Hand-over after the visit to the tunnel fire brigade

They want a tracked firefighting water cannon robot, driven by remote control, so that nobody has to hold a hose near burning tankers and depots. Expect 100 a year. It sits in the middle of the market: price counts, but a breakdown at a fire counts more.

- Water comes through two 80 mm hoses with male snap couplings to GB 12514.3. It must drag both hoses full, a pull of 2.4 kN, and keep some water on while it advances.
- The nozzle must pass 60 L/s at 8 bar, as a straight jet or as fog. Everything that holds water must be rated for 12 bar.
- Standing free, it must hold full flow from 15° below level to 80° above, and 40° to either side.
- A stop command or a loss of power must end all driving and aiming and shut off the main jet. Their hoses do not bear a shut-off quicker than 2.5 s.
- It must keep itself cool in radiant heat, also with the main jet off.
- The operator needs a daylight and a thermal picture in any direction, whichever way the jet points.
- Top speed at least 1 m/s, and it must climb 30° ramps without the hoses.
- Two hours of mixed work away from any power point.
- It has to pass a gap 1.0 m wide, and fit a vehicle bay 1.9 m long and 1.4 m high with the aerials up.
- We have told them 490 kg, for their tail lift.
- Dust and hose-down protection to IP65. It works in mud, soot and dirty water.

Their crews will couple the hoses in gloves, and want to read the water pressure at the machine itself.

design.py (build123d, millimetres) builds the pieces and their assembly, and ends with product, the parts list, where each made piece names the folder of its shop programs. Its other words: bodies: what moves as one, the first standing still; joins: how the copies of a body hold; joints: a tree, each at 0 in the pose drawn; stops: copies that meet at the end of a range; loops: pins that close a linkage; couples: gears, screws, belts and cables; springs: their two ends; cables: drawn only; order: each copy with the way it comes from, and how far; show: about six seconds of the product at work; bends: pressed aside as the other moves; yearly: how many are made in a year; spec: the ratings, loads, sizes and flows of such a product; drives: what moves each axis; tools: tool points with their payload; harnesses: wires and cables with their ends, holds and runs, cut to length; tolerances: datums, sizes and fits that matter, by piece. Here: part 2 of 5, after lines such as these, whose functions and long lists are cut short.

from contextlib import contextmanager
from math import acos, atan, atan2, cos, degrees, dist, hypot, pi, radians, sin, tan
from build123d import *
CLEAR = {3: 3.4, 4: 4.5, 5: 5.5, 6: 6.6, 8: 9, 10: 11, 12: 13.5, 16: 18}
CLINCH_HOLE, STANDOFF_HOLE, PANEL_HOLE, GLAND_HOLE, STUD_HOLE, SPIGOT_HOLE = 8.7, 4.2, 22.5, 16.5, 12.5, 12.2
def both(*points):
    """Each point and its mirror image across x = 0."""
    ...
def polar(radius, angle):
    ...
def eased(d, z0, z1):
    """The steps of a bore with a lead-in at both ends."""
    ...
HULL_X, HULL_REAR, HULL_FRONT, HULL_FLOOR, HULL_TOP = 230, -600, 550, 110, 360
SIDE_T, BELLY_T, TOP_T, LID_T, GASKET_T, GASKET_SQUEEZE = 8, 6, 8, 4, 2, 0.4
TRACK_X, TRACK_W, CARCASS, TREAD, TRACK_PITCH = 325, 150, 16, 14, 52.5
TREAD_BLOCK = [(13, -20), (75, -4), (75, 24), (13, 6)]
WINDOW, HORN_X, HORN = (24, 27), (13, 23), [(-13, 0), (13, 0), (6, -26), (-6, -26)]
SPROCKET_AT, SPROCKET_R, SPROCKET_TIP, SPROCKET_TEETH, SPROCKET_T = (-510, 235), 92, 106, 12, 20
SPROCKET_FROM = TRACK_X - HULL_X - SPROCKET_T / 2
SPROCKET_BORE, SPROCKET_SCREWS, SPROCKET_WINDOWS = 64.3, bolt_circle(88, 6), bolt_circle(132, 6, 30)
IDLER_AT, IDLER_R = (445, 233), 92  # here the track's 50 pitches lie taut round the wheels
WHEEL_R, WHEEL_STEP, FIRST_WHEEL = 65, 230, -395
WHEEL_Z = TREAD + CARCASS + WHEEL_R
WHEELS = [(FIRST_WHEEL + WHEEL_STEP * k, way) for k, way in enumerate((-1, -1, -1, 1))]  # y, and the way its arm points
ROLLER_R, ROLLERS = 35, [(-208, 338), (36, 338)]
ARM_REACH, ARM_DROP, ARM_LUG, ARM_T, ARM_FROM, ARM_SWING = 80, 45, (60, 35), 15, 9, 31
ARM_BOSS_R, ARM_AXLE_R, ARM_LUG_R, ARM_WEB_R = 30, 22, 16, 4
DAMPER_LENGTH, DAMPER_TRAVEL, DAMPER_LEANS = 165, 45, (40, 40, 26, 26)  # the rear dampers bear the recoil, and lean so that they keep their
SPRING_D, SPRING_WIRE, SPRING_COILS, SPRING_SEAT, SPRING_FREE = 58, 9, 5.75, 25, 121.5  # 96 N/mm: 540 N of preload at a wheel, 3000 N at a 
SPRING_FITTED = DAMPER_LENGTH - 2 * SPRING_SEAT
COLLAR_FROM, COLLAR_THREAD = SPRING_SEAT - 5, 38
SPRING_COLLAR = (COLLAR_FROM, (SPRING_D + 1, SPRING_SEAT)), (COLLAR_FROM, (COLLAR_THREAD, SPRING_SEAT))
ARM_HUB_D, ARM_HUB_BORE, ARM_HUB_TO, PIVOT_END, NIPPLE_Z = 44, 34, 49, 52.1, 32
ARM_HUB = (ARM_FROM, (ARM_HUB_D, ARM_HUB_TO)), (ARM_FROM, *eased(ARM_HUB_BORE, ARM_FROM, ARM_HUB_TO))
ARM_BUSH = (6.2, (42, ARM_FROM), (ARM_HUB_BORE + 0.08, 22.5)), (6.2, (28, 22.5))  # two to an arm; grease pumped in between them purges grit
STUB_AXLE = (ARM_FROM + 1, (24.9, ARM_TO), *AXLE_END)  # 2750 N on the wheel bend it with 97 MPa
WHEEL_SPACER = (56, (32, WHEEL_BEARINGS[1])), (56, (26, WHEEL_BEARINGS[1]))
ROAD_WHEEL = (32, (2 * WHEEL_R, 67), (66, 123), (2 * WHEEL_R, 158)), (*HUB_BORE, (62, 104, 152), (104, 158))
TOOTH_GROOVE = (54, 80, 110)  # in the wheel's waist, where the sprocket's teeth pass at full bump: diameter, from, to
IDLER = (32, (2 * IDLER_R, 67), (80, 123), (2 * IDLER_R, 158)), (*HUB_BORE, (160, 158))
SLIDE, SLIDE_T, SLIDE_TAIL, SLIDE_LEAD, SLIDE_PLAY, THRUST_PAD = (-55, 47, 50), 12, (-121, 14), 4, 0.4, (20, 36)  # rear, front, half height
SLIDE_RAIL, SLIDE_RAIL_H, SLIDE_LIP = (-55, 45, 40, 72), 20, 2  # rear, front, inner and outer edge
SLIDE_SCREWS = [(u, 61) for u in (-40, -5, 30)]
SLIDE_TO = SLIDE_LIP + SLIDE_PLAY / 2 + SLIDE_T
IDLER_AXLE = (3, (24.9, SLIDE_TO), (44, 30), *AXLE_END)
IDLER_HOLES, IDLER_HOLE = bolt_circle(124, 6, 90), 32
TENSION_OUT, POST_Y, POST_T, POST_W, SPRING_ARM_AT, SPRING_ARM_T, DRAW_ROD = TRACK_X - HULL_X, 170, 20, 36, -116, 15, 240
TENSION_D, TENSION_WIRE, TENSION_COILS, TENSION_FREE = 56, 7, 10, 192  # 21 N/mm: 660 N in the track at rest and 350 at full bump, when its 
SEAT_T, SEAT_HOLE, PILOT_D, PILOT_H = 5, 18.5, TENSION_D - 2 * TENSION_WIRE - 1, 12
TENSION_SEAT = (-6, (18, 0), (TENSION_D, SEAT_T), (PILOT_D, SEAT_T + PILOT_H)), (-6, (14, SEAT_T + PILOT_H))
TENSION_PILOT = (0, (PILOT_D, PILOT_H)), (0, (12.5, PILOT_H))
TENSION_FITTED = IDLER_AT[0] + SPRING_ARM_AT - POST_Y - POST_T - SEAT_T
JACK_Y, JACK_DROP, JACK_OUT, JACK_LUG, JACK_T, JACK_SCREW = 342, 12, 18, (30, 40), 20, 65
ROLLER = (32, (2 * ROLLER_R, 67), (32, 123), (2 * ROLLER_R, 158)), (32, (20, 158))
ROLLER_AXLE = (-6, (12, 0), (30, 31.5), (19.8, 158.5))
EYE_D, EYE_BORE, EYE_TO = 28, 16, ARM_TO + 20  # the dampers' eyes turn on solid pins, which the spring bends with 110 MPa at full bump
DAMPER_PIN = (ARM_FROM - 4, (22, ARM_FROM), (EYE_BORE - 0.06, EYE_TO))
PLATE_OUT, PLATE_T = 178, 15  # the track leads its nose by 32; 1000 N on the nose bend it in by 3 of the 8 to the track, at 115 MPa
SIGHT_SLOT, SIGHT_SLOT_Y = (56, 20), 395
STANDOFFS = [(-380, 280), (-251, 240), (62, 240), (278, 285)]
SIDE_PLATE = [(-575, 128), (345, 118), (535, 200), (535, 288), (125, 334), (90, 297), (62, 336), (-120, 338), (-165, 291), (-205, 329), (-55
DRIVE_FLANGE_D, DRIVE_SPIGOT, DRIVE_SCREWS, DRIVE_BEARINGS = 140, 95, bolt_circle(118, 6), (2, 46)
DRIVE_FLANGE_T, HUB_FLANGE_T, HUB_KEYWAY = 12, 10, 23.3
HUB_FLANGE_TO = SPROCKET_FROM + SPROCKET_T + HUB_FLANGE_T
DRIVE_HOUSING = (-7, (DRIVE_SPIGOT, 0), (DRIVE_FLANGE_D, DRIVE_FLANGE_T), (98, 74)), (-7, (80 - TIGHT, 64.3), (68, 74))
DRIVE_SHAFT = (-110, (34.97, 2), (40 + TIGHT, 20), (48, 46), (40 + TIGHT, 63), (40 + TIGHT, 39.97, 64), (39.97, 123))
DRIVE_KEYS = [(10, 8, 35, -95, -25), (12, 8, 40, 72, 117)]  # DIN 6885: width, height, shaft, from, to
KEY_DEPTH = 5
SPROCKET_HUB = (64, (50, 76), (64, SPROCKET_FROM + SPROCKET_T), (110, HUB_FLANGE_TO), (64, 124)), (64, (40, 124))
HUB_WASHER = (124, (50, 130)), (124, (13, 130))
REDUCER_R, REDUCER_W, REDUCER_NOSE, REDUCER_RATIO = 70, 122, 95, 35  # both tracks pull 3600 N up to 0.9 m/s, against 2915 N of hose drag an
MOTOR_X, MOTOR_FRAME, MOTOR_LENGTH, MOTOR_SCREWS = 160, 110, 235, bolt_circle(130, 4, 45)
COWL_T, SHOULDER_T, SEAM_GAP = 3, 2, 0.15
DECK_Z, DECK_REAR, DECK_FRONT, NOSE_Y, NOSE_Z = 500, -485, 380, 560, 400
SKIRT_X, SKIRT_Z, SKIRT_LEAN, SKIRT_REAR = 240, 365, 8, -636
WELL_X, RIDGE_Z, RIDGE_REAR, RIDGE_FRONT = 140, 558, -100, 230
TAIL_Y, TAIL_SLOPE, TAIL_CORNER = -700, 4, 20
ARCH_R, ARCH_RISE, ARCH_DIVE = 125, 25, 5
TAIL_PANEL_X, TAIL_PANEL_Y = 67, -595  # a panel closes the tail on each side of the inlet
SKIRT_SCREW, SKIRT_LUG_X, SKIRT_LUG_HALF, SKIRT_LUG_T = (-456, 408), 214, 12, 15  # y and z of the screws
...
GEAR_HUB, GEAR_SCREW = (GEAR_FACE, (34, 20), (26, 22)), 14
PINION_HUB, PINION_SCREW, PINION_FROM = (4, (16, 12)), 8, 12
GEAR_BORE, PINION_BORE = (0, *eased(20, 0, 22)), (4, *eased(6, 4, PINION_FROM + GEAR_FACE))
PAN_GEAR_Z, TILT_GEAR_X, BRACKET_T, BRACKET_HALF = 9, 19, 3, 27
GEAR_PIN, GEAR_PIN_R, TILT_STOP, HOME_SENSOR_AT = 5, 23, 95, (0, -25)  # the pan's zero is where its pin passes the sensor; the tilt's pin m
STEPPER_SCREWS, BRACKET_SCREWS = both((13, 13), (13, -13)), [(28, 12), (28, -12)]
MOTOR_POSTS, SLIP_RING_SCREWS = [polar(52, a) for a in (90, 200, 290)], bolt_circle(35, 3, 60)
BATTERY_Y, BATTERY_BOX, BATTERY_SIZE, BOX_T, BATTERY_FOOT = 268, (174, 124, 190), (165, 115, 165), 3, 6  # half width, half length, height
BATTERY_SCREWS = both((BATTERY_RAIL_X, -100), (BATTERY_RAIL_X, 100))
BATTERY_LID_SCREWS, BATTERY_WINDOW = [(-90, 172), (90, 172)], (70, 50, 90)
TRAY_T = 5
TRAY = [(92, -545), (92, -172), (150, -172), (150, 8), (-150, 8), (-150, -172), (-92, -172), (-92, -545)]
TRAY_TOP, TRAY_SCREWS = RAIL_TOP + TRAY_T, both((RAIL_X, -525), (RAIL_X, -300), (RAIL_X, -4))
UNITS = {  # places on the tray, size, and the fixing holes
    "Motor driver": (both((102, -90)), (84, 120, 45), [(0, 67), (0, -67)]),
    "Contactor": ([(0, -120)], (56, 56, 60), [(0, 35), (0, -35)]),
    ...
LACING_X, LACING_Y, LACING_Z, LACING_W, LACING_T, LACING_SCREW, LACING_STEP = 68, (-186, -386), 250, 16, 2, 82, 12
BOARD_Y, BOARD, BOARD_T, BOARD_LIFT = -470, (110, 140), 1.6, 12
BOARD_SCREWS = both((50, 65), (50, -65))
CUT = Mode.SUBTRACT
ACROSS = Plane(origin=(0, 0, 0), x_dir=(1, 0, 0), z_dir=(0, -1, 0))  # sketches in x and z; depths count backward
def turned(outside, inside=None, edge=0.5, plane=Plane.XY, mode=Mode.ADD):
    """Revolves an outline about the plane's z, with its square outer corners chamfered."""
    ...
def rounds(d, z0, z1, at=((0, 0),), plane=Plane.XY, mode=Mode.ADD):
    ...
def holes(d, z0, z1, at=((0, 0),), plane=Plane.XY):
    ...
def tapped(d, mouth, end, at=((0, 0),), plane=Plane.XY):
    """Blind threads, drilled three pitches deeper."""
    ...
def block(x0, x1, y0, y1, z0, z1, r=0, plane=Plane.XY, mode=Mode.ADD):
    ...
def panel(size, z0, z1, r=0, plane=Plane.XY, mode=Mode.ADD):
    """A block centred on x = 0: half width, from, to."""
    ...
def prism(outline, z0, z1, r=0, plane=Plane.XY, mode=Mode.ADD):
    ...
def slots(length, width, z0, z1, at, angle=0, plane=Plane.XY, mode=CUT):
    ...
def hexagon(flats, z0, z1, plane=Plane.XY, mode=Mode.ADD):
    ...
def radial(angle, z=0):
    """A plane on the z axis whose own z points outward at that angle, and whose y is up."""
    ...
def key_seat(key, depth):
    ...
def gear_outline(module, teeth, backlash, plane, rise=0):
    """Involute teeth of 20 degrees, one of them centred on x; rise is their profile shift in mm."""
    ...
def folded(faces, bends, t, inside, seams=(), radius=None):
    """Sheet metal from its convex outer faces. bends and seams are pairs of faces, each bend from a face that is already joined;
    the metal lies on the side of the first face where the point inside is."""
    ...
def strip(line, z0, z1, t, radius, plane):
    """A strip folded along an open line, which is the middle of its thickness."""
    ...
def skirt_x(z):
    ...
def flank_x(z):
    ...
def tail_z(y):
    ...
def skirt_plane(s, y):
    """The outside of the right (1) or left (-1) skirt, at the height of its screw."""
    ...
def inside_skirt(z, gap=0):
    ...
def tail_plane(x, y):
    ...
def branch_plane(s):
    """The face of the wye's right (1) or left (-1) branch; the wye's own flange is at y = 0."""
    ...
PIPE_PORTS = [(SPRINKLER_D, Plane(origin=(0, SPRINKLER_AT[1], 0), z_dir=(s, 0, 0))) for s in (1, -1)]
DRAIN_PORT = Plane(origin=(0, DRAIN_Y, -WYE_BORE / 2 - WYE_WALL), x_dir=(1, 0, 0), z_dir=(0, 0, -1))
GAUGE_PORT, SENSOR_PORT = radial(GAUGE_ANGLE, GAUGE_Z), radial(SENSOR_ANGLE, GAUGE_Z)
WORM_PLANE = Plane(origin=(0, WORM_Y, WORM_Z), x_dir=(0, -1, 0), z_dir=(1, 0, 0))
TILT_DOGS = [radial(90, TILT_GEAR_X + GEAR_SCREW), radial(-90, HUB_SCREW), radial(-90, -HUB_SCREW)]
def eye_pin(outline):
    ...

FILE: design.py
def make_skirt_lug():
    low, high = (inside_skirt(SKIRT_SCREW[1] + s * SKIRT_LUG_HALF) for s in (-1, 1))
    with BuildPart() as lug:
        prism([(SKIRT_LUG_X, HULL_TOP), (HULL_X, HULL_TOP), low, high, (SKIRT_LUG_X, high[1])], -SKIRT_LUG_T / 2, SKIRT_LUG_T / 2, 1, ACROSS)
        holes(8, -25, 0, plane=skirt_plane(1, 0))
    return lug.part


def make_jack_lug():
    with BuildPart() as lug:
        block(0, JACK_LUG[0], -JACK_LUG[1] / 2, JACK_LUG[1] / 2, 0, JACK_T, 1)
        holes(12, 0, JACK_T, [(JACK_OUT, 0)])
    return lug.part


def make_spring_post():
    with BuildPart() as post:
        with BuildSketch() as outline:
            Rectangle(TENSION_OUT, POST_W, align=(Align.MIN, Align.CENTER))
            with Locations((TENSION_OUT, 0)):
                Circle(TENSION_D / 2)
            fillet([v for v in outline.vertices() if 0 < v.X < TENSION_OUT], 10)
        extrude(amount=POST_T / 2, both=True)
        holes(SEAT_HOLE, -POST_T, POST_T, [(TENSION_OUT, 0)])
    return post.part


# ---- Running gear ----
def plain_turning(*outlines, edge=0.5):
    with BuildPart() as piece:
        turned(*outlines, edge=edge)
    return piece.part


def make_suspension_arm():
    pivot, axle, lug = ((0, 0), ARM_BOSS_R), ((ARM_REACH, -ARM_DROP), ARM_AXLE_R), (ARM_LUG, ARM_LUG_R)
    beam, web = wrapped([pivot, axle]), wrapped([((0, 0), ARM_WEB_R), axle, lug])
    with BuildPart() as arm:
        with BuildSketch() as outline:
            add([beam, web])
            fillet(outline.vertices().sort_by_distance((*polar(ARM_BOSS_R, 45), 0))[0], 5)
        extrude(amount=ARM_T / 2, both=True)
        for (at, _), d in ((pivot, ARM_HUB_D + 0.3), (axle, 25), (lug, EYE_BORE)):
            holes(d, -ARM_T, ARM_T, [at])
    return arm.part


def wrap_angles(circles):
    """For circles in anticlockwise order: the angles at which a taut band meets and leaves each."""
    leave = [degrees(atan2(q[1] - p[1], q[0] - p[0]) - acos((r - s) / dist(p, q))) for (p, r), (q, s) in zip(circles, circles[1:] + circles[:1])]
    return [(a, a + (b - a) % 360) for a, b in zip(leave[-1:] + leave, leave)]


def wrapped(circles, more=0, plane=Plane.XY):
    """The face inside a taut band round the circles."""
    arcs = [[Vector(at) + Vector(polar(r + more, a)) for a in (a0, (a0 + a1) / 2, a1)] for (at, r), (a0, a1) in zip(circles, wrap_angles(circles))]
    with BuildSketch(plane) as sketch:
        with BuildLine():
            for arc, following in zip(arcs, arcs[1:] + arcs[:1]):
                ThreePointArc(*arc)
                Line(arc[2], following[0])
        make_face()
    return sketch.sketch


def make_arm_hub():
    with BuildPart() as hub:
        turned(*ARM_HUB)
        holes(6, 0, ARM_HUB_D, plane=radial(0, NIPPLE_Z))
    return hub.part


def make_arm_bush():
    return plain_turning(*ARM_BUSH)


def make_damper_pin():
    return eye_pin(DAMPER_PIN)


def make_spring_collar():
    return plain_turning(*SPRING_COLLAR)


def make_stub_axle():
    return plain_turning(STUB_AXLE)


def make_wheel_spacer():
    return plain_turning(*WHEEL_SPACER, edge=0.3)


def make_road_wheel():
    d, start, end = TOOTH_GROOVE
    with BuildPart() as wheel:
        turned(*ROAD_WHEEL, edge=0.8)
        turned((start, (2 * WHEEL_R, end)), (start, (d, end)), edge=0, mode=CUT)
    return wheel.part


def make_idler_wheel():
    with BuildPart() as wheel:
        turned(*IDLER, edge=0.8)
        holes(IDLER_HOLE, IDLER[0][0], IDLER[0][-1][1], IDLER_HOLES)
    return wheel.part


def make_idler_axle():
    return plain_turning(IDLER_AXLE)


def slide_plate(stock=0):
    """The slide, with stock on the two edges that run in the rails; their corners lead in."""
    (rear, front, half), (tail, under) = SLIDE, SLIDE_TAIL
    edge, back, low = half + stock, SLIDE_LEAD + stock, half - SLIDE_LEAD
    with BuildPart() as slide:
        with BuildSketch() as outline:
            Polygon((rear + back, -edge), (front - back, -edge), (front, -low), (front, low), (front - back, edge), (tail + back, edge),
                    (tail, low), (tail, under), (rear, under), (rear, -low), align=None)
            fillet([v for v in outline.vertices() if v.Y == under], SLIDE_LEAD)
        extrude(amount=SLIDE_T / 2, both=True)
        holes(25, -SLIDE_T, SLIDE_T)
    return slide.part


def make_slide_block():
    return slide_plate()


def make_slide_rail():
    rear, front, _, _ = SLIDE_RAIL
    with BuildPart() as rail:
        block(*SLIDE_RAIL, 0, SLIDE_RAIL_H)
        block(rear, front, 0, SLIDE[2] + SLIDE_PLAY / 2, SLIDE_LIP, SLIDE_TO + SLIDE_PLAY / 2, mode=CUT)
        holes(CLEAR[8], 0, SLIDE_RAIL_H, SLIDE_SCREWS)
    return rail.part


def make_spring_arm():
    """It reaches from the slide's tail, over the jack screw, to the track's middle plane."""
    low, high = SLIDE_TAIL[1], SLIDE[2]
    knee = (JACK_LUG[0] + 10, (low + high) / 2)
    with BuildPart() as arm:
        extrude(wrapped([(knee, (high - low) / 2), ((TENSION_OUT, 0), TENSION_D / 2)]), SPRING_ARM_T / 2, both=True)
        block(SLIDE_TO, knee[0], low, high, -SPRING_ARM_T / 2, SPRING_ARM_T / 2)
        holes(12, -SPRING_ARM_T, SPRING_ARM_T, [(TENSION_OUT, 0)])
    return arm.part


def make_spring_seat():
    return plain_turning(*TENSION_SEAT)


def make_spring_pilot():
    return plain_turning(*TENSION_PILOT)


def make_idler_spring():
    return make_ring(TENSION_D - 2 * TENSION_WIRE, TENSION_D, TENSION_FITTED)


def make_thrust_pad():
    length, height = THRUST_PAD
    with BuildPart() as pad:
        block(0, length, -height / 2, height / 2, 0, SLIDE_T, 1)
    return pad.part


def make_return_roller():
    return plain_turning(*ROLLER, edge=0.8)


def make_roller_axle():
    with BuildPart() as axle:
        turned(ROLLER_AXLE)
        tapped(8, ROLLER_AXLE[-1][1], ROLLER_AXLE[-1][1] - 16)
    return axle.part


def make_side_plate():
    with BuildPart() as plate:
        with BuildSketch() as outline:
            Polygon(*SIDE_PLATE, align=None)
            fillet([v for v in outline.vertices() if v.X > SPROCKET_AT[0]], 12)
            fillet([v for v in outline.vertices() if v.X < SPROCKET_AT[0]], 60)
        extrude(amount=PLATE_T / 2, both=True)
        holes(12, -PLATE_T, PLATE_T, STANDOFFS)
        slots(*SIGHT_SLOT, -PLATE_T, PLATE_T, [(SIGHT_SLOT_Y, IDLER_AT[1])])
    return plate.part


def make_drive_housing():
    with BuildPart() as housing:
        turned(*DRIVE_HOUSING, edge=0.8)
        holes(CLEAR[10], 0, DRIVE_FLANGE_T, DRIVE_SCREWS)
    return housing.part


def make_drive_shaft():
    with BuildPart() as shaft:
        turned(DRIVE_SHAFT)
        for key in DRIVE_KEYS:
            key_seat(key, KEY_DEPTH)
        tapped(12, DRIVE_SHAFT[-1][1], DRIVE_SHAFT[-1][1] - 24)
    return shaft.part


def make_sprocket_hub():
    width = DRIVE_KEYS[1][0]
    with BuildPart() as hub:
        turned(*SPROCKET_HUB)
        holes(CLEAR[10], SPROCKET_FROM + SPROCKET_T, HUB_FLANGE_TO, SPROCKET_SCREWS)
        block(0, HUB_KEYWAY, -width / 2, width / 2, SPROCKET_HUB[0][0], SPROCKET_HUB[0][-1][1], mode=CUT)
    return hub.part


def make_hub_retainer():
    return plain_turning(*HUB_WASHER)


def make_sprocket():
    with BuildPart() as sprocket:
        with BuildSketch():
            Circle(SPROCKET_R)
            with PolarLocations(0, SPROCKET_TEETH):
                Polygon((SPROCKET_R - 2, -11), (SPROCKET_TIP, -5), (SPROCKET_TIP, 5), (SPROCKET_R - 2, 11), align=None)
        extrude(amount=SPROCKET_T)
        holes(SPROCKET_BORE, 0, SPROCKET_T)
        holes(10, 0, SPROCKET_T, SPROCKET_SCREWS)
        holes(20, 0, SPROCKET_T, SPROCKET_WINDOWS)
    return sprocket.part

# ---- Cowl and covers ----
def make_deck():
    line = [(DECK_REAR, DECK_Z), (DECK_FRONT, DECK_Z), (NOSE_Y, NOSE_Z), (NOSE_Y, SKIRT_Z)]
    edge = lambda s, p: (s * (skirt_x(p[1]) - COWL_T - 0.1), *p)
    with BuildPart() as deck:
        folded([[edge(-1, a), edge(1, a), edge(1, b), edge(-1, b)] for a, b in zip(line, line[1:])], [(0, 1), (1, 2)], COWL_T, (0, 0, 0))
        through = (DECK_Z - COWL_T, DECK_Z)
        holes(DN100_D + 6, *through, [(0, MONITOR_Y)])
        holes(12, *through, [(x, CAMERA_Y + y) for x, y in FOOT_BOLTS])
        holes(10, *through, DECK_SCREWS)
        for name, at in DECK_GROMMETS.items():
            holes(DECK_HOLES[name], *through, [at])
        holes(SPRINKLER_HOLE, *through, both(SPRINKLER_AT))
        holes(CLEAR[6], *through, [(x, BEACON_Y + y) for x, y in BEACON_SCREWS])
        holes(GLAND_HOLE, *through, [(BEACON_LEAD, BEACON_Y)])
    return deck.part


def cowl_side(s):
    on = lambda y, z: (s * skirt_x(z), y, z)
    well = lambda y, z: (s * WELL_X, y, z)
    ridge = [(DECK_REAR, DECK_Z + 1.5 * COWL_T), (RIDGE_REAR, RIDGE_Z), (RIDGE_FRONT, RIDGE_Z), (DECK_FRONT, DECK_Z + 1.5 * COWL_T)]
    skirt = [on(*p) for p in [(DECK_REAR, SKIRT_Z), *ridge, (NOSE_Y, NOSE_Z + COWL_T), (NOSE_Y, SKIRT_Z)]]
    tops = [[on(*a), on(*b), well(*b), well(*a)] for a, b in zip(ridge, ridge[1:])]
    wall = [well(*p) for p in [(DECK_REAR + 40, DECK_Z), (DECK_REAR + 40, RIDGE_Z), (DECK_FRONT - 20, RIDGE_Z), (DECK_FRONT - 20, DECK_Z)]]
    with BuildPart() as side:
        folded([skirt, *tops, wall], [(0, 2), (2, 4), (0, 1), (0, 3)], COWL_T, (0, 0, DECK_Z), seams=[(1, 2), (2, 3), (1, 4), (3, 4)])
        holes(CLINCH_HOLE, RIDGE_Z - COWL_T, RIDGE_Z, [(s * x, y) for x, y in SHOULDER_SCREWS])
        holes(SPRINKLER_HOLE, RIDGE_Z - COWL_T, RIDGE_Z, both(SPRINKLER_AT))
        holes(10, -COWL_T, 0, plane=skirt_plane(s, SKIRT_SCREW[0]))
    return side.part


def make_right_cowl_side():
    return cowl_side(1)


def make_left_cowl_side():
    return cowl_side(-1)


def make_tail_hood():
    front = DECK_REAR - 0.05
    on = lambda s, y, z: (s * skirt_x(z), y, z)
    top = [on(-1, TAIL_Y, tail_z(TAIL_Y)), on(1, TAIL_Y, tail_z(TAIL_Y)), on(1, front, tail_z(front)), on(-1, front, tail_z(front))]
    skirts = [[on(s, TAIL_Y, tail_z(TAIL_Y)), on(s, front, tail_z(front)), on(s, front, SKIRT_Z), on(s, SKIRT_REAR, SKIRT_Z), on(s, TAIL_Y + 2, tail_z(TAIL_Y) - 28)] for s in (1, -1)]
    with BuildPart() as hood:
        folded([top, *skirts], [(0, 1), (0, 2)], COWL_T, (0, TAIL_Y, 0), radius=TAIL_CORNER)
        prism([(-72, -20), (72, -20), (54, 60), (24, 125), (-24, 125), (-54, 60)], -COWL_T - 1, 1, 8, tail_plane(0, TAIL_Y), CUT)
        for at in AERIALS:
            holes(STUD_HOLE, -COWL_T - 1, 1, plane=tail_plane(*at))
    return hood.part


def make_tail_panel():
    top = tail_z(TAIL_PANEL_Y - COWL_T / 2) - COWL_T - 0.05
    with BuildPart() as tail:
        with BuildSketch() as outline:
            Polygon((TAIL_PANEL_X, SKIRT_Z), inside_skirt(SKIRT_Z, 0.05), inside_skirt(top, 0.05), (TAIL_PANEL_X, top), align=None)
            fillet(outline.vertices().sort_by_distance((SKIRT_X, top, 0))[0], TAIL_CORNER + 1)
        extrude(amount=COWL_T / 2, both=True)
    return tail.part


def make_pipe_hood():
    """A rolled arch along y that dives into the tail hood; its crown's inner face starts at the origin."""
    half = degrees(acos(1 - ARCH_RISE / ARCH_R)) - 2
    with BuildPart() as hood:
        x, z = polar(ARCH_R, 90 + half)
        skin = Face.revolve(Edge.make_line((x, 0, z - ARCH_R), (x, 2 * ARCH_R, z - ARCH_R)), 2 * half, Axis((0, 0, -ARCH_R), (0, 1, 0)))
        seat = Plane(origin=(0, 0, -ARCH_RISE), z_dir=(0, *polar(1, 90 + TAIL_SLOPE + ARCH_DIVE)))
        skin = min(skin.split(seat, Keep.ALL), key=lambda face: face.center().Y)
        thicken(skin, COWL_T if skin.normal_at().Z > 0 else -COWL_T)
    return hood.part


def shoulder(s):
    (rear, rear_z, rear_hem), (front, front_z, front_hem) = SHOULDER_REAR, SHOULDER_FRONT
    out = lambda y, z: (s * flank_x(z), y, z)
    inner = lambda y, z: (s * (skirt_x(z) + 0.5), y, z)
    low = lambda y, z: (s * (flank_x(rear_z) + (flank_x(front_z) - flank_x(rear_z)) * (y - rear) / (front - rear)), y, z)
    a, b, c, d = (rear, rear_z), (RIDGE_REAR, SHOULDER_Z), (RIDGE_FRONT, SHOULDER_Z), (front, front_z)
    faces = [
        [(s * SHOULDER_X, *b), out(*b), out(*c), (s * SHOULDER_X, *c)],
        [inner(*b), out(*b), out(*a), inner(*a)],
        [inner(*a), out(*a), low(rear, rear_hem), inner(rear, rear_hem)],
        [inner(*c), out(*c), out(*d), inner(*d)],
        [inner(*d), out(*d), low(front, front_hem), inner(front, front_hem)],
        [out(*a), out(*b), out(*c), out(*d)],
        [out(*a), out(*d), low(front, front_hem), low(*SHOULDER_KEEL), low(rear, rear_hem)],
    ]
    with BuildPart() as cover:
        folded(faces, [(0, 1), (1, 2), (0, 3), (3, 4), (0, 5), (5, 6)], SHOULDER_T, (0, 0, 0), seams=[(1, 5), (3, 5), (2, 6), (4, 6)])
        holes(7, RIDGE_Z, SHOULDER_Z, [(s * x, y) for x, y in SHOULDER_SCREWS])
    return cover.part


def make_right_shoulder_cover():
    return shoulder(1)


def make_left_shoulder_cover():
    return shoulder(-1)


def make_deck_bridge():
    x, low, high = BRIDGE_X - BRIDGE_T / 2, HULL_TOP + BRIDGE_T / 2, DECK_Z - COWL_T - BRIDGE_T / 2
    with BuildPart() as bridge:
        strip([(-HULL_X, low), (-x, low), (-x, high), (x, high), (x, low), (HULL_X, low)], -BRIDGE_W / 2, BRIDGE_W / 2, BRIDGE_T, BRIDGE_T, ACROSS)
        holes(10, HULL_TOP, HULL_TOP + BRIDGE_T, both((BRIDGE_SCREW_X, 0)))
        holes(12, high - BRIDGE_T, DECK_Z, both((FOOT_BOLT[0], 0)))
        holes(SPRINKLER_HOLE, high - BRIDGE_T, DECK_Z, both((SPRINKLER_AT[0], 0)))
    return bridge.part


def box_faces(x, y, z, flare, rim):
    """A closed face at z, and four walls from it to the height of the rim."""
    ring = lambda more, h: [(-x - more, -y - more, h), (x + more, -y - more, h), (x + more, y + more, h), (-x - more, y + more, h)]
    closed, mouth = ring(0, z), ring(flare, rim)
    return [closed] + [[closed[k - 1], closed[k], mouth[k], mouth[k - 1]] for k in range(4)]


def open_box(x, y, z, rim):
    folded(box_faces(x, y, z, 0, rim), [(0, 1), (0, 2), (0, 3), (0, 4)], BOX_T, (0, 0, rim), seams=[(1, 2), (2, 3), (3, 4), (4, 1)])


def vents(size, shift, wall):
    length, lowest, count = size
    slots(length, VENT_H, -2 * COWL_T, COWL_T, [(shift, lowest + VENT_STEP * k - PEDESTAL_Z) for k in range(count)], 0, wall)


def make_pedestal():
    x, y = PEDESTAL_TOP
    with BuildPart() as pedestal:
        top, _, rear, _, front = box_faces(x, y, PEDESTAL_Z, PEDESTAL_FLARE, PEDESTAL_Z - PEDESTAL_H)
        folded([top, rear, front], [(0, 1), (0, 2)], COWL_T, (0, 0, 0))
        for angle in (-90, 90):
            vents(END_VENTS, 0, Plane(Location(radial(angle, PEDESTAL_Z)) * Pos(0, 0, y) * Rot(-PEDESTAL_LEAN, 0, 0)))
        through = (PEDESTAL_Z - COWL_T, PEDESTAL_Z)
        holes(PEDESTAL_HOLE, *through)
        holes(CLINCH_HOLE, *through, CAMERA_FEET)
    return pedestal.part


def make_pedestal_side():
    half = lambda down: PEDESTAL_TOP[1] - COWL_T - 0.1 + down * sin(radians(PEDESTAL_LEAN))
    top, bottom = COWL_T + 0.1, PEDESTAL_H + 0.2
    with BuildPart() as side:
        prism([(-half(bottom), -bottom), (half(bottom), -bottom), (half(top), -top), (-half(top), -top)], -COWL_T / 2, COWL_T / 2, COWL_T)
        vents(SIDE_VENTS, 30, Plane.XY)
    return side.part


def make_pedestal_foot():
    with BuildPart() as foot:
        panel((FOOT[0], -FOOT[1], FOOT[1]), 0, FOOT_T, 10)
        panel((PEDESTAL_TOP[0], -PEDESTAL_TOP[1], PEDESTAL_TOP[1]), 0, FOOT_T, 10, mode=CUT)
        holes(12, 0, FOOT_T, FOOT_BOLTS)
    return foot.part


# ---- Waterway ----
def face_groove(groove, plane):
    """An O-ring groove below the plane."""
    d, width, depth = groove
    turned((-depth, (d + width, 0)), (-depth, (d - width, 0)), 0, plane, CUT)


def wye_passage(wall=0, beyond=0):
    """The wye's waterway, grown by a wall and run on beyond its three faces."""
    with BuildPart() as passage:
        radius = WYE_BORE / 2 + wall
        with BuildSketch(Plane.YZ):
            with BuildLine():
                Polyline((-WYE_THROAT - radius, 0), (beyond, 0), (beyond, radius), (-WYE_THROAT, radius))
                CenterArc((-WYE_THROAT, 0), radius, 90, 90)
            make_face()
        revolve(axis=Axis.Y)
        for s in (1, -1):
            turned((-WYE_BRANCH, (2 * radius - 4, BRANCH_BORE + 2 * wall, -30), (BRANCH_BORE + 2 * wall, beyond)), edge=0, plane=Plane(Location(branch_plane(s)) * Rot(0, 0, 90 - 90 * s)))
    return passage.part


def wye_body(stock=0):
    """The wye's outside. Its flanges are thinner at top and bottom than on the parting, as draft."""
    add(wye_passage(WYE_WALL))
    x, z = WYE_FLANGE[0] / 2, WYE_FLANGE[1] / 2
    wedge = [(-z - 1, stock / 2), (0, stock), (z + 1, stock / 2), (z + 1, WYE_DRAFT - FLANGE_T), (0, -FLANGE_T), (-z - 1, WYE_DRAFT - FLANGE_T)]
    for face, bore in ((radial(90), WYE_BORE), (branch_plane(1), BRANCH_BORE), (branch_plane(-1), BRANCH_BORE)):
        with BuildPart(mode=Mode.PRIVATE) as flange:
            if bore == WYE_BORE:
                prism([(WYE_DRAFT - x, -z), (x - WYE_DRAFT, -z), (x, 0), (x - WYE_DRAFT, z), (WYE_DRAFT - x, z), (-x, 0)], -FLANGE_T, stock, 15)
            else:
                rounds(BRANCH_FLANGE_D, -FLANGE_T, stock)
            prism(wedge, -2 * x, 2 * x, plane=Plane.YZ, mode=Mode.INTERSECT)
            turned((-FLANGE_T - 5, (bore + 2 * WYE_WALL - 1, bore + 2 * WYE_WALL + 9, 2 - FLANGE_T)), edge=0)
        add(face * flange.part)


def make_inlet_wye():
    with BuildPart() as wye:
        wye_body()
        add(wye_passage(beyond=1), mode=CUT)
        holes(10, 0, FLANGE_T, WYE_SCREWS, ACROSS)
        holes(PORT, -WYE_WALL - 2, 1, plane=DRAIN_PORT)
        for s in (1, -1):
            holes(6, -FLANGE_T, 0, BRANCH_SCREWS, branch_plane(s))
    return wye.part


def make_coupling_gasket():
    with BuildPart() as gasket:
        rounds(STRAINER_D, 0, COUPLING_GASKET_T)
        holes(BRANCH_BORE, 0, COUPLING_GASKET_T)
    return gasket.part


def make_pipe_flange():
    with BuildPart() as flange:
        panel((WYE_FLANGE[0] / 2, TONGUE_Z - PIPE_Z, WYE_FLANGE[1] / 2), -FLANGE_T, 0, 15)
        holes(10, -FLANGE_T, 0, [(x, z - PIPE_Z) for x, z in TONGUE_SCREWS])
        holes(WYE_BORE, -FLANGE_T, 0)
        holes(CLEAR[10], -FLANGE_T, 0, WYE_SCREWS)
        face_groove(FACE_GROOVE, Plane.XY)
    return flange.part


def make_main_pipe():
    with BuildPart() as pipe:
        rounds(PIPE_D, -PIPE_TO, -PIPE_FROM, plane=ACROSS)
        holes(PIPE_D - 2 * PIPE_WALL, -PIPE_TO, -PIPE_FROM, plane=ACROSS)
        for d, port in PIPE_PORTS:
            holes(d, 0, PIPE_D, plane=port)
    return pipe.part


def make_sprinkler_nipple():
    with BuildPart() as nipple:
        turned(SPRINKLER_NIPPLE)
        holes(SPRINKLER_D - 2 * SPRINKLER_WALL, NIPPLE_TIP + NIPPLE_FLOOR, NIPPLE_TO)
        for angle in (0, 45, 90, 135):
            holes(SPRAY_HOLE, -SPRINKLER_D, SPRINKLER_D, [(0, z) for z in SPRAY_ROWS], radial(angle))
    return nipple.part


def sprinkler_line():
    """From its valve, out sideways and straight up; in x and z from the pipe's axis."""
    x = SPRINKLER_AT[0]
    return [(2 * SOLENOID_X - NIPPLE_TO, 0), (x, 0), (x, SPRINKLER_TOP - PIPE_Z)]


def make_sprinkler_pipe():
    line = sprinkler_line()
    with BuildPart() as pipe:
        with BuildLine(ACROSS):
            FilletPolyline(*line, radius=SPRINKLER_BEND)
        with BuildSketch(Plane(origin=(line[2][0], 0, line[2][1]))):
            Circle(SPRINKLER_D / 2)
            Circle(SPRINKLER_D / 2 - SPRINKLER_WALL, mode=CUT)
        sweep()
        holes(PORT, line[2][1] - 12, line[2][1], [(line[2][0], 0)])
    return pipe.part


def make_riser_flange():
    with BuildPart() as flange:
        turned(*RISER_FLANGE)
        holes(CLEAR[16], 0, RISER_T, FRAME_BOLTS)
        holes(16, 0, RISER_T, SLOT_BOLTS)
    return flange.part


def make_flange_gasket():
    with BuildPart() as gasket:
        rounds(DN100_D, 0, GASKET_T)
        holes(96, 0, GASKET_T)
        holes(CLEAR[16], 0, GASKET_T, DN100_BOLTS)
    return gasket.part


# ---- Monitor ----
def make_monitor_base():
    with BuildPart() as base:
        turned(*MONITOR_BASE, edge=0.8)
        holes(CLEAR[16], 0, DN100_T, DN100_BOLTS)
        tapped(6, BASE_H, BASE_H - BASE_THREAD, SWIVEL_SCREWS)
        face_groove(FACE_GROOVE, Plane.XY.offset(BASE_H))
        for port in (GAUGE_PORT, SENSOR_PORT):
            holes(PORT, BASE_R - PORT_DEPTH, BASE_R + 1, plane=port)
            holes(PORT - PORT_PITCH, 0, BASE_R, plane=port)
    return base.part


def make_swivel_housing():
    with BuildPart() as housing:
        with BuildSketch(Plane.XY.offset(SWIVEL_FACE)) as outline:
            Circle(SWIVEL_D / 2)
            Rectangle(2 * BOSS_X, BOSS_Y, align=(Align.CENTER, Align.MIN))
            fillet([v for v in outline.vertices() if v.Y > BOSS_Y - 1], 3)
            fillet([v for v in outline.vertices() if 1 < v.Y < WORM_Y], 11)
        extrude(amount=HOUSING_H - SWIVEL_FACE)
        turned(HOUSING_BORE, edge=0, mode=CUT)
        holes(WORM_BORE, -BOSS_X, BOSS_X, plane=WORM_PLANE)
        holes(CLEAR[6], SWIVEL_FACE, HOUSING_H, SWIVEL_SCREWS)
        holes(WEEP_D, 0, SWIVEL_D, plane=radial(-90, WEEP_Z))
        for s in (1, -1):
            tapped(4, s * BOSS_X, s * (BOSS_X - END_THREAD), END_SCREWS, WORM_PLANE)
    return housing.part


def make_swivel_cover():
    flank = [Vector(STOP_LUG[0] / 2, -r).rotate(Axis.Z, STOP_SWING) for r in (30, SWIVEL_D)]
    with BuildPart() as cover:
        turned(*SWIVEL_COVER)
        holes(CLEAR[6], HOUSING_H, COVER_TOP, SWIVEL_SCREWS)
        prism(flank + [(-p.X, p.Y) for p in flank[::-1]], COVER_TOP, RIDGE_TOP, mode=CUT)
    return cover.part


def make_stop_lug():
    width, reach, z, t = STOP_LUG
    with BuildPart() as lug:
        half = [(width / 2, -reach), (width / 2, -44.5), (20, -40), (20, -25)]
        prism(half + [(-x, y) for x, y in half[::-1]], z, z + t)
        holes(ELBOW_D + 0.2, z, z + t)
    return lug.part


def make_swivel_stem():
    with BuildPart() as stem:
        turned(*SWIVEL_STEM)
        key_seat(STEM_KEY, STEM_KEY_DEPTH)
    return stem.part


def throat_rise(z):
    return THROAT_R - (THROAT_R ** 2 - z ** 2) ** 0.5


def make_worm_wheel():
    twist = degrees(2 * tan(radians(LEAD_ANGLE)) / (WORM_MODULE * WHEEL_TEETH))
    section = lambda z: gear_outline(WORM_MODULE, WHEEL_TEETH, WORM_BACKLASH, Plane(Pos(0, 0, WORM_Z + z) * Rot(0, 0, z * twist)), throat_rise(z)).face()
    width = STEM_KEY[0]
    with BuildPart() as wheel:
        loft([section(k * WHEEL_FACE / 4) for k in range(-2, 3)])
        rounds(WHEEL_RIM, 0, SWIVEL_H, mode=Mode.INTERSECT)
        turned(WHEEL_HUB, edge=0)
        turned((WHEEL_HUB[0], *eased(WHEEL_BORE, WHEEL_HUB[0], WHEEL_HUB[1][1])), edge=0, mode=CUT)
        block(0, WHEEL_KEYWAY, -width / 2, width / 2, 0, SWIVEL_H, mode=CUT)
    return wheel.part


def make_worm():
    root, over = WORM_D / 2 - 1.25 * WORM_MODULE, WORM_D / 2 + 1.25 * WORM_MODULE
    half = lambda r: WORM_LEAD / 4 + (r - WORM_D / 2) * tan(radians(20))
    with BuildPart() as groove:
        with BuildLine():
            Helix(WORM_LEAD, WORM_LEAD, WORM_D / 2)
        with BuildSketch(Plane.XZ):
            Polygon((root, -half(root)), (over, -half(over)), (over, half(over)), (root, half(root)), align=None)
        sweep(is_frenet=True)
    with BuildPart() as worm:
        turned(WORM, plane=Plane(Rot(0, 0, 45)))
        for k in range(-4, 4):
            add(Pos(0, 0, k * WORM_LEAD) * groove.part, mode=CUT)
        block(-10, 10, -TANG_SLOT[0] / 2, TANG_SLOT[0] / 2, WORM[0], WORM[0] + TANG_SLOT[1], mode=CUT)
    return worm.part


def make_worm_cap():
    with BuildPart() as cap:
        turned(*WORM_CAP)
        holes(CLEAR[4], BOSS_X, WORM_CAP[0][-1][1], END_SCREWS)
        panel((END_SQUARE / 2, -END_SQUARE / 2, END_SQUARE / 2), 0, SWIVEL_D, 3, mode=Mode.INTERSECT)
    return cap.part


def make_override_knob():
    with BuildPart() as knob:
        turned(*KNOB, edge=1)
        holes(FLUTE_D, KNOB_SCREW, KNOB[0][-1][1], KNOB_FLUTES)
        holes(5, 0, 11, plane=radial(0, KNOB_SCREW))
    return knob.part


def make_cross_pipe():
    return plain_turning((0, (ELBOW_D, CROSS_PIPE)), (0, (ELBOW_D - 2 * ELBOW_WALL, CROSS_PIPE)), edge=0)


def make_tilt_flange():
    with BuildPart() as flange:
        turned(*TILT_FLANGE)
        holes(CLEAR[6], -TILT_FLANGE_T, 0, SWIVEL_SCREWS)
        face_groove(FACE_GROOVE, Plane.XY)
    return flange.part


def make_junction_plate():
    width, height, t = BOX_PLATE
    with BuildPart() as plate:
        panel((width / 2, -height / 2, height / 2), 0, t, 8)
        holes(4, 0, t, BOX_SCREWS)
    return plate.part


def make_barrel():
    return plain_turning(*BARREL)


def make_vane_ring():
    with BuildPart() as ring:
        with BuildSketch(Plane.XY.offset(VANE_FROM)):
            Circle(VANE_RING_D / 2)
            Circle(VANE_RING_D / 2 - 5, mode=CUT)
            Circle(VANE_HUB / 2)
            with PolarLocations(NOZZLE_BORE / 4, 3):
                Rectangle(NOZZLE_BORE / 2, VANE_W)
        extrude(amount=VANE_T)
        holes(10, VANE_FROM, VANE_FROM + VANE_T)
    return ring.part


def make_nozzle_body():
    return plain_turning(*NOZZLE_BODY)


def make_baffle_stem():
    with BuildPart() as stem:
        turned(BAFFLE_STEM)
        tapped(8, BAFFLE[0][0], BAFFLE[0][0] - 16)
    return stem.part


def make_baffle():
    return plain_turning(*BAFFLE)


def make_pattern_sleeve():
    return plain_turning(*SLEEVE, edge=0.8)


def make_fog_ring():
    (width, depth), tip = FOG_SLOT, FOG_RING[0][-1][1]
    with BuildPart() as ring:
        turned(*FOG_RING)
        with BuildSketch(Plane.XY.offset(tip)):
            with PolarLocations(70, FOG_TEETH):
                Rectangle(16, width)
        extrude(amount=-depth, mode=CUT)
        for at in FOG_HOLES:
            turned(FOG_HOLE, edge=0, plane=Plane(Pos(*at)), mode=CUT)
    return ring.part


def actuator_lug(ring, bore, z, screws, d):
    with BuildPart() as lug:
        extrude(wrapped([((0, 0), ring / 2), ((ACTUATOR_OUT, 0), 21)], plane=Plane.XY.offset(z)), LUG_T)
        holes(bore, z, z + LUG_T)
        holes(d, z, z + LUG_T, screws)
    return lug.part


def make_actuator_mount():
    return actuator_lug(104, 85.4, MOUNT_FROM, ACTUATOR_SCREWS, CLEAR[5])


def make_sleeve_lug():
    return actuator_lug(122, 110.4, LUG_FROM, [(ACTUATOR_OUT, 0)], 7)


# ---- Camera head ----
def make_camera_base():
    with BuildPart() as base:
        turned(*CAMERA_BASE)
        tapped(4, CAP_Z, CAP_Z - 6, CAP_SCREWS)
        holes(12, 0, 80, plane=radial(180, SOCKET_Z))
    return base.part


def make_camera_plug():
    with BuildPart() as plug:
        turned(CAMERA_PLUG)
        for at in SPANNER_HOLES:
            turned(SPANNER_HOLE, edge=0, plane=Plane(Pos(*at, CAMERA_PLUG[0])), mode=CUT)
    return plug.part


def make_camera_foot():
    with BuildPart() as foot:
        rounds(CAMERA_FOOT_D, 0, CAMERA_FOOT_T)
        holes(CAMERA_BASE_D + 0.3, 0, CAMERA_FOOT_T)
        holes(7, 0, CAMERA_FOOT_T, CAMERA_FEET)
    return foot.part


def make_bearing_cap():
    with BuildPart() as cap:
        turned(*BEARING_CAP)
        holes(CLEAR[4], CAP_Z, CAP_TOP, CAP_SCREWS)
        tapped(4, POST_TOP, POST_TOP + 6, MOTOR_POSTS)
    return cap.part


def make_pan_spindle():
    with BuildPart() as spindle:
        turned(*SPINDLE)
        holes(DOG_HOLE, 0, 11, plane=radial(90, PAN_GEAR_Z + GEAR_SCREW))
    return spindle.part


def make_column_floor():
    return plain_turning(*COLUMN_FLOOR)


def make_camera_column():
    with BuildPart() as column:
        turned(*COLUMN)
        holes(BOSS_HOLE, -COLUMN_D, COLUMN_D, plane=radial(0, POD_Z))
        for angle in LID_SCREW_ANGLES:
            holes(CLEAR[4], 0, COLUMN_D, plane=radial(angle, LID_SCREW_Z))
    return column.part

def make_column_lid():
    with BuildPart() as lid:
        turned(COLUMN_LID)
        for angle in LID_SCREW_ANGLES:
            tapped(4, COLUMN_D / 2, 50, plane=radial(angle, LID_SCREW_Z))
        tapped(4, COLUMN_LID[0], COLUMN_LID[0] + 9, BRACKET_SCREWS)
    return lid.part


def make_tilt_boss():
    return plain_turning(*TILT_BOSS)


def make_tilt_shaft():
    with BuildPart() as shaft:
        turned(*TILT_SHAFT)
        slots(4 * CABLE_PORT, CABLE_PORT, 0, 11, [(0, -CABLE_PORT)], 90, radial(-90))
        for plane in TILT_DOGS:
            holes(DOG_HOLE, 0, 11, plane=plane)
    return shaft.part


def make_pod_hub():
    with BuildPart() as hub:
        turned(*POD_HUB)
        holes(5, 0, 19, plane=radial(-90, HUB_SCREW))
    return hub.part


def make_pod_tube():
    with BuildPart() as pod:
        turned(*POD)
        holes(HUB_HOLE, 0, POD_D, plane=radial(0))
        for angle in BEZEL_SCREW_ANGLES:
            holes(CLEAR[4], 0, POD_D, plane=radial(angle, BEZEL_SCREW))
    return pod.part


def make_pod_back():
    return plain_turning(POD_BACK, edge=1)


def make_pod_bezel():
    with BuildPart() as bezel:
        turned(*POD_BEZEL)
        for angle in BEZEL_SCREW_ANGLES:
            tapped(4, POD_D / 2, 38, plane=radial(angle, BEZEL_SCREW))
        tapped(4, POD_BEZEL[0][0], POD_BEZEL[0][0] + 9, MODULE_SCREWS)
    return bezel.part


def sunshade(s):
    with BuildPart() as shade:
        with BuildSketch(radial(-SHADE_ARC / 2)):
            with Locations((SHADE_R, SHADE_REAR)):
                Rectangle(SHADE_T, SHADE_FRONT - SHADE_REAR, align=(Align.MIN, Align.MIN))
        revolve(axis=Axis.Z, revolution_arc=SHADE_ARC)
        fillet(shade.edges().sort_by(SortBy.LENGTH)[:4], 12)
        holes(5, 0, POD_D, [(0, z) for z in SHADE_POSTS], radial(90))
        prism([(0, 0), (s * POD_D, 0), polar(POD_D, 90 - s * (90 - SHADE_NOTCH[1]))], -SHADE_NOTCH[0], SHADE_NOTCH[0], mode=CUT)
    return shade.part


def make_right_sunshade():
    return sunshade(1)


def make_left_sunshade():
    return sunshade(-1)


def make_shade_post():
    with BuildPart() as post:
        turned(SHADE_POST)
        holes(4, 0, SHADE_R)
    return post.part


def spur_gear(teeth, z, hub, bore, screw, screw_z):
    with BuildPart() as gear:
        extrude(gear_outline(GEAR_MODULE, teeth, GEAR_BACKLASH, Plane.XY.offset(z)), GEAR_FACE)
        turned(hub, edge=0)
        turned(bore, edge=0, mode=CUT)
        holes(screw, 0, hub[1][0] / 2, plane=radial(0, screw_z))
    return gear.part


def make_camera_gear():
    with BuildPart() as gear:
        add(spur_gear(GEAR_TEETH, 0, GEAR_HUB, GEAR_BORE, 5, GEAR_SCREW))
        holes(GEAR_PIN, 0, GEAR_FACE, [(-GEAR_PIN_R, 0)])
    return gear.part


def make_camera_pinion():
    return spur_gear(PINION_TEETH, PINION_FROM, PINION_HUB, PINION_BORE, 4, PINION_SCREW)


def stepper_seat(at, plane, angle):
    """The slots run toward the gear, to set the mesh."""
    holes(20, 0, BRACKET_T, [at], plane)
    slots(CLEAR[3] + 1.4, CLEAR[3], 0, BRACKET_T, [(at[0] + u, at[1] + v) for u, v in STEPPER_SCREWS], angle, plane)


def make_pan_motor_plate():
    with BuildPart() as plate:
        rounds(122, 0, BRACKET_T)
        block(-70, -30, -8, 30, 0, BRACKET_T, 5, mode=CUT)
        stepper_seat((GEAR_CENTRES, 0), Plane.XY, 0)
        holes(14, 0, BRACKET_T)
        holes(5, 0, BRACKET_T, [HOME_SENSOR_AT])
        holes(CLEAR[3], 0, BRACKET_T, SLIP_RING_SCREWS)
        holes(CLEAR[4], 0, BRACKET_T, MOTOR_POSTS)
    return plate.part


def make_tilt_motor_bracket():
    face, top = TILT_GEAR_X - PINION_FROM, COLUMN_LID[0]
    x, z = face + BRACKET_T / 2, top - BRACKET_T / 2
    with BuildPart() as bracket:
        strip([(x, POD_Z + polar(GEAR_PIN_R, TILT_STOP - 90)[1] + GEAR_PIN / 2), (x, z), (x + 32, z)], -BRACKET_HALF, BRACKET_HALF, BRACKET_T, BRACKET_T, ACROSS)
        holes(28, 0, BRACKET_T, [(0, POD_Z)], Plane.YZ.offset(face))
        stepper_seat((0, POD_Z + GEAR_CENTRES), Plane.YZ.offset(face), 90)
        holes(CLEAR[4], top - BRACKET_T, top, BRACKET_SCREWS)
    return bracket.part


# ---- Electrics ----
def make_battery_box():
    x, y, height = BATTERY_BOX
    with BuildPart() as box:
        open_box(x, y, 0, height)
        holes(10, 0, BOX_T, BATTERY_SCREWS)
        holes(CLINCH_HOLE, -x, x, BATTERY_LID_SCREWS, Plane.YZ)
        panel(BATTERY_WINDOW, y - BOX_T, y, 6, ACROSS, CUT)
    return box.part


def make_battery_lid():
    x, y, height = BATTERY_BOX
    with BuildPart() as lid:
        open_box(x + BOX_T + 0.1, y + BOX_T + 0.5, height + 2 * BOX_T, height - 30)
        holes(7, -2 * x, 2 * x, BATTERY_LID_SCREWS, Plane.YZ)
    return lid.part


def make_equipment_tray():
    with BuildPart() as tray:
        prism(TRAY, 0, TRAY_T, 6)
        holes(7, 0, TRAY_T, TRAY_SCREWS)
        holes(4, 0, TRAY_T, [(x + u, y + v) for places, _, fixings in UNITS.values() for x, y in places for u, v in fixings])
        holes(4, 0, TRAY_T, both(*[(LACING_SCREW, y) for y in LACING_Y]))
        holes(STANDOFF_HOLE, 0, TRAY_T, [(x, BOARD_Y + y) for x, y in BOARD_SCREWS])
    return tray.part


def make_lacing_bridge():
    low, foot = TRAY_TOP + LACING_T / 2, LACING_SCREW + 8
    with BuildPart() as bridge:
        strip([(-foot, low), (-LACING_X, low), (-LACING_X, LACING_Z), (LACING_X, LACING_Z), (LACING_X, low), (foot, low)], -LACING_W / 2, LACING_W / 2, LACING_T, LACING_T, ACROSS)
        holes(5, TRAY_TOP, TRAY_TOP + LACING_T, both((LACING_SCREW, 0)))
        slots(8, 4, LACING_Z - LACING_T, LACING_Z + LACING_T, both(*[(LACING_STEP * (k + 0.5), 0) for k in range(5)]), 90)
    return bridge.part


def make_controller_board():
    with BuildPart() as board:
        panel((BOARD[0] / 2, -BOARD[1] / 2, BOARD[1] / 2), 0, BOARD_T)
        holes(3.2, 0, BOARD_T, BOARD_SCREWS)
    return board.part


CAP_HEAD = {3: 5.5, 4: 7, 5: 8.5, 6: 10, 8: 13, 10: 16, 16: 24}
BUTTON_HEAD = {4: 7.6, 6: 10.5, 8: 14, 10: 17.5}
FLATS = {6: 10, 10: 16, 12: 18, 16: 24, 20: 30, 22: 27}
HEX_HEAD = {6: 4, 10: 6.4, 12: 7.5, 16: 10}
NUT_HEIGHT = {6: 5.2, 12: 10.8, 16: 14.8, 20: 18}
BEARINGS = {6004: (20, 42, 12, 27, 0.3), 6205: (25, 52, 15, 34.4, 1), 6208: (40, 80, 18, 54, 0.3), 7002: (15, 32, 9, 20.4, 0.3), 61817: (85, 110, 13, 95, 0.3)}
GEARMOTOR_LENGTH, ENCODER_LENGTH = 128, 22


def make_cap_screw(d, length):
    with BuildPart() as screw:
        turned((-length, (d, 0), (CAP_HEAD[d], 0.9 * d), (CAP_HEAD[d], 0.9 * CAP_HEAD[d], d)), edge=0)
        hexagon(0.8 * d, 0.45 * d, d, mode=CUT)
    return screw.part


def make_button_screw(d, length):
    head = BUTTON_HEAD[d]
    with BuildPart() as screw:
        turned((-length, (d, 0), (head, 0.08 * d), (head, 0.85 * head, 0.27 * d), (0.85 * head, 0.44 * head, 0.55 * d)), edge=0)
        hexagon(0.62 * d, 0.22 * d, d, mode=CUT)
    return screw.part


def make_hex_bolt(d, length):
    with BuildPart() as bolt:
        rounds(d, -length, 0)
        hexagon(FLATS[d], 0, HEX_HEAD[d])
    return bolt.part


def make_set_screw(d, length):
    with BuildPart() as screw:
        turned((-length, (d - 1.2, d, 0.6 - length), (d, 0)), edge=0)
        hexagon(d / 2, -2, 0, mode=CUT)
    return screw.part


def make_dog_screw():
    with BuildPart() as screw:
        turned((-10, (DOG_HOLE - 0.05, -7.5), (5, 0)), edge=0)
        hexagon(2.5, -2, 0, mode=CUT)
    return screw.part


def make_draw_rod():
    return plain_turning((0, (12, DRAW_ROD)))


def make_grooved_pin(length):
    return plain_turning((-length, (GEAR_PIN + 0.05, 0)))  # the mean over its raised grooves


def make_nut(d, height=None, insert=False, flats=None):
    height = height or NUT_HEIGHT[d]
    with BuildPart() as nut:
        hexagon(flats or FLATS[d], 0, height)
        if insert:
            turned((height, (0.94 * FLATS[d], 0.8 * FLATS[d], height + 0.3 * d)), edge=0)
        holes(d, 0, 2 * d)
    return nut.part


def make_ring(bore, outside, width):
    return plain_turning((0, (outside, width)), (0, (bore, width)), edge=0)


def make_bearing_ring(number, inner):
    bore, outside, width, land, corner = BEARINGS[number]
    return plain_turning((0, (land if inner else outside, width)), (0, (bore if inner else land + 0.1, width)), edge=corner)


def make_o_ring(bore, cord):
    with BuildPart() as ring:
        Torus((bore + cord) / 2, cord / 2)
    return ring.part


def make_key(key, depth):
    width, height, shaft, z0, z1 = key
    with BuildPart() as body:
        slots(z1 - z0, width, shaft / 2 - depth, shaft / 2 - depth + height, [(0, (z0 + z1) / 2)], 90, radial(0), Mode.ADD)
    return body.part


def make_circlip():
    with BuildPart() as clip:
        turned((0, (93, 2.9)), (0, (81.5, 2.9)), edge=0)
        block(0, 50, -4, 4, 0, 3, mode=CUT)
    return clip.part


def make_clinch_nut():
    return plain_turning((-0.9, (CLINCH_HOLE, 0), (11, 4)), (-0.9, (6, 4)), edge=0)


def make_cable_gland(cable):
    with BuildPart() as gland:
        turned((-8, (16, 0), (15.2, 5.5), (21.2, 19), (21.2, 15.2, 25)), edge=0)
        hexagon(19, 0, 3.5)
        turned((-8, (10, 8), (cable + 0.1, 18), (10, 25)), edge=0, mode=CUT)
    return gland.part


def make_breather():
    with BuildPart() as breather:
        turned((-8, (16, 0), (17, 10)), edge=0)
        hexagon(19, 0, 5)
    return breather.part


def make_grommet(bore, hole):
    return plain_turning((-COWL_T - 3, (hole + 4, -COWL_T), (hole, 0), (hole + 4, 3)), (-COWL_T - 3, (bore, 3)), edge=0)


def make_towing_eye():
    with BuildPart() as eye:
        turned((-20, (12, 0), (30, 6), (30, 16, 11)), edge=0)
        with Locations(Pos(0, 0, 27.5) * Rot(0, 90, 0) * Rot(0, 0, 180)):
            Torus(21, 6)
    return eye.part


def make_hub_cap():
    with BuildPart() as cap:
        turned((-8, (51, 52.05, -7), (52.05, 0), (56, 2), (50, 19), (50, 42, 24)), edge=0)
        turned((-8, (49.6, 0), (47.6, 18.4), (47.6, 41, 22.8)), edge=0, mode=CUT)
    return cap.part


def make_grease_nipple():
    with BuildPart() as nipple:
        turned((-4.5, (6, 0), (4.5, 5.5), (4.5, 6.5, 7), (6.5, 8), (6.5, 4, 10)), edge=0)
        hexagon(7, 0, 3)
    return nipple.part


def make_suspension_spring():
    return make_ring(SPRING_D - 2 * SPRING_WIRE, SPRING_D, SPRING_FITTED)


def damper_end(z, way, seat):
    """An eye and a spring seat."""
    end = Plane(origin=(0, 0, z), x_dir=(1, 0, 0), z_dir=(0, 0, way))
    turned((10, (14, COLLAR_FROM), (seat, SPRING_SEAT), (COLLAR_THREAD, SPRING_SEAT + 4)), edge=0, plane=end)
    rounds(EYE_D, -9.8, 9.8, plane=radial(0, z))
    holes(EYE_BORE, -10, 10, plane=radial(0, z))


def make_damper_body():
    with BuildPart() as body:
        damper_end(DAMPER_LENGTH, -1, SPRING_D + 1)
        rounds(30, 74, DAMPER_LENGTH - SPRING_SEAT)
        turned((74, (10.1, 82), (22.1, 88 + DAMPER_TRAVEL)), edge=0, mode=CUT)
    return body.part


def make_damper_rod():
    with BuildPart() as rod:
        damper_end(0, 1, COLLAR_THREAD)
        turned((SPRING_SEAT, (10, 82), (22, 88)), edge=0)
    return rod.part


TRACK_WHEELS = [(SPROCKET_AT, SPROCKET_R), ((WHEELS[0][0], WHEEL_Z), WHEEL_R), ((WHEELS[-1][0], WHEEL_Z), WHEEL_R), (IDLER_AT, IDLER_R), *[(at, ROLLER_R) for at in ROLLERS[::-1]]]


def track_stations(phase):
    """A place at each pitch of the track, starting behind the sprocket: x across, y along, z outward from the middle of the carcass."""
    angles, legs = wrap_angles(TRACK_WHEELS), []
    for k, ((at, r), (a0, a1)) in enumerate(zip(TRACK_WHEELS, angles)):
        to, s = TRACK_WHEELS[(k + 1) % len(TRACK_WHEELS)]
        legs.append((at, r + CARCASS / 2, a0, radians(a1 - a0) * (r + CARCASS / 2), (dist(at, to) ** 2 - (r - s) ** 2) ** 0.5))
    length = sum(arc + run for *_, arc, run in legs)
    count, places = round(length / TRACK_PITCH), []
    for k in range(count):
        left = (radians((180 - angles[0][0]) % 360) * legs[0][1] + (k + phase) * length / count) % length
        for at, r, a0, arc, run in legs:
            if left < arc + run:
                angle = a0 + degrees(min(left, arc) / r)
                out, along = Vector(0, *polar(1, angle)), Vector(0, *polar(1, angle + 90))
                places.append(Location(Plane(Vector(0, *at) + out * r + along * max(left - arc, 0), (1, 0, 0), out)))
                break
            left -= arc + run
    return places


def make_rubber_track():
    pads, horns = {}, {}
    for s in (1, -1):
        with BuildPart() as pads[s]:
            prism([(s * min(x + 1, TRACK_W / 2 - 0.5), y) for x, y in TREAD_BLOCK], 0, CARCASS / 2 + TREAD)
        with BuildPart() as horns[s]:
            prism(HORN, s * HORN_X[0], s * HORN_X[1], plane=Plane.YZ)
    with BuildPart() as track:
        extrude(wrapped(TRACK_WHEELS, CARCASS, Plane.YZ), TRACK_W / 2, both=True)
        extrude(wrapped(TRACK_WHEELS, 0, Plane.YZ), TRACK_W / 2, both=True, mode=CUT)
        with Locations(*track_stations(0)):
            Box(*WINDOW, 2 * CARCASS, mode=CUT)
        add([place * pads[s].part for s in (1, -1) for place in track_stations(0.25 * s)] + [place * horns[s].part for s in (1, -1) for place in track_stations(0.5)])
        block(-TRACK_W, TRACK_W, HULL_REAR, HULL_FRONT, -TREAD, 0, mode=CUT)
    return track.part


MOTOR_PLANE = Plane(origin=(REDUCER_NOSE, 0, MOTOR_X - HULL_X), x_dir=(0, 1, 0), z_dir=(1, 0, 0))


def make_reducer_case():
    with BuildPart() as case:
        turned((-SIDE_T - REDUCER_W, (110, 2 * REDUCER_R, -120), (2 * REDUCER_R, -SIDE_T), (79.92, 2)), edge=0)
        panel((MOTOR_FRAME / 2, -MOTOR_FRAME / 2, MOTOR_FRAME / 2), -REDUCER_NOSE + 20, 0, 6, MOTOR_PLANE)
        turned((-SIDE_T - REDUCER_W, (52.1, -54.75), (112.2, -39.95), (52.1, -SIDE_T), (70, 2)), edge=0, mode=CUT)
        turned((-REDUCER_NOSE, (30.1, -5), (95, 0)), edge=0, plane=MOTOR_PLANE, mode=CUT)
        holes(10, -SIDE_T - 20, -SIDE_T, DRIVE_SCREWS)
        holes(8, -18, 0, MOTOR_SCREWS, MOTOR_PLANE)
    return case.part


def make_reducer_output():
    with BuildPart() as sleeve:
        turned((-SIDE_T - REDUCER_W, (52, -54.7), (112, -40), (52, -10)), (-SIDE_T - REDUCER_W, (35, -10)), edge=0)
        block(0, 20.8, -5, 5, -140, 0, mode=CUT)
    return sleeve.part


def make_reducer_input():
    with BuildPart() as shaft:
        rounds(30, 27 - REDUCER_NOSE, -6)
        holes(19, -46, 0)
        block(0, 12.3, -3, 3, -46, 0, mode=CUT)
    return shaft.part


def make_drive_motor():
    with BuildPart() as motor:
        turned((-4, (94.96, 0), (100, 24), (MOTOR_FRAME - 2, 150), (104, 154), (MOTOR_FRAME - 2, 205), (96, MOTOR_LENGTH)), edge=1)
        panel((MOTOR_FRAME / 2, -MOTOR_FRAME / 2, MOTOR_FRAME / 2), 0, 12, 6)
        holes(CLEAR[8], 0, 12, MOTOR_SCREWS)
        holes(19.1, -4, 40)
    return motor.part


def make_drive_motor_shaft():
    with BuildPart() as shaft:
        rounds(19, -44, 39.9)
        block(0, 12, -3, 3, -42, -10)
    return shaft.part


def make_weld_elbow(d, wall, radius):
    """Starts at the origin along z and turns toward x."""
    with BuildPart() as elbow:
        with BuildSketch():
            Circle(d / 2)
            Circle(d / 2 - wall, mode=CUT)
        revolve(axis=Axis((radius, 0, 0), (0, 1, 0)), revolution_arc=90)
    return elbow.part


INLET_LEG_PLANE = Plane(Pos(0, 0, INLET_NECK) * Rot(INLET_DROOP, 0, 0))
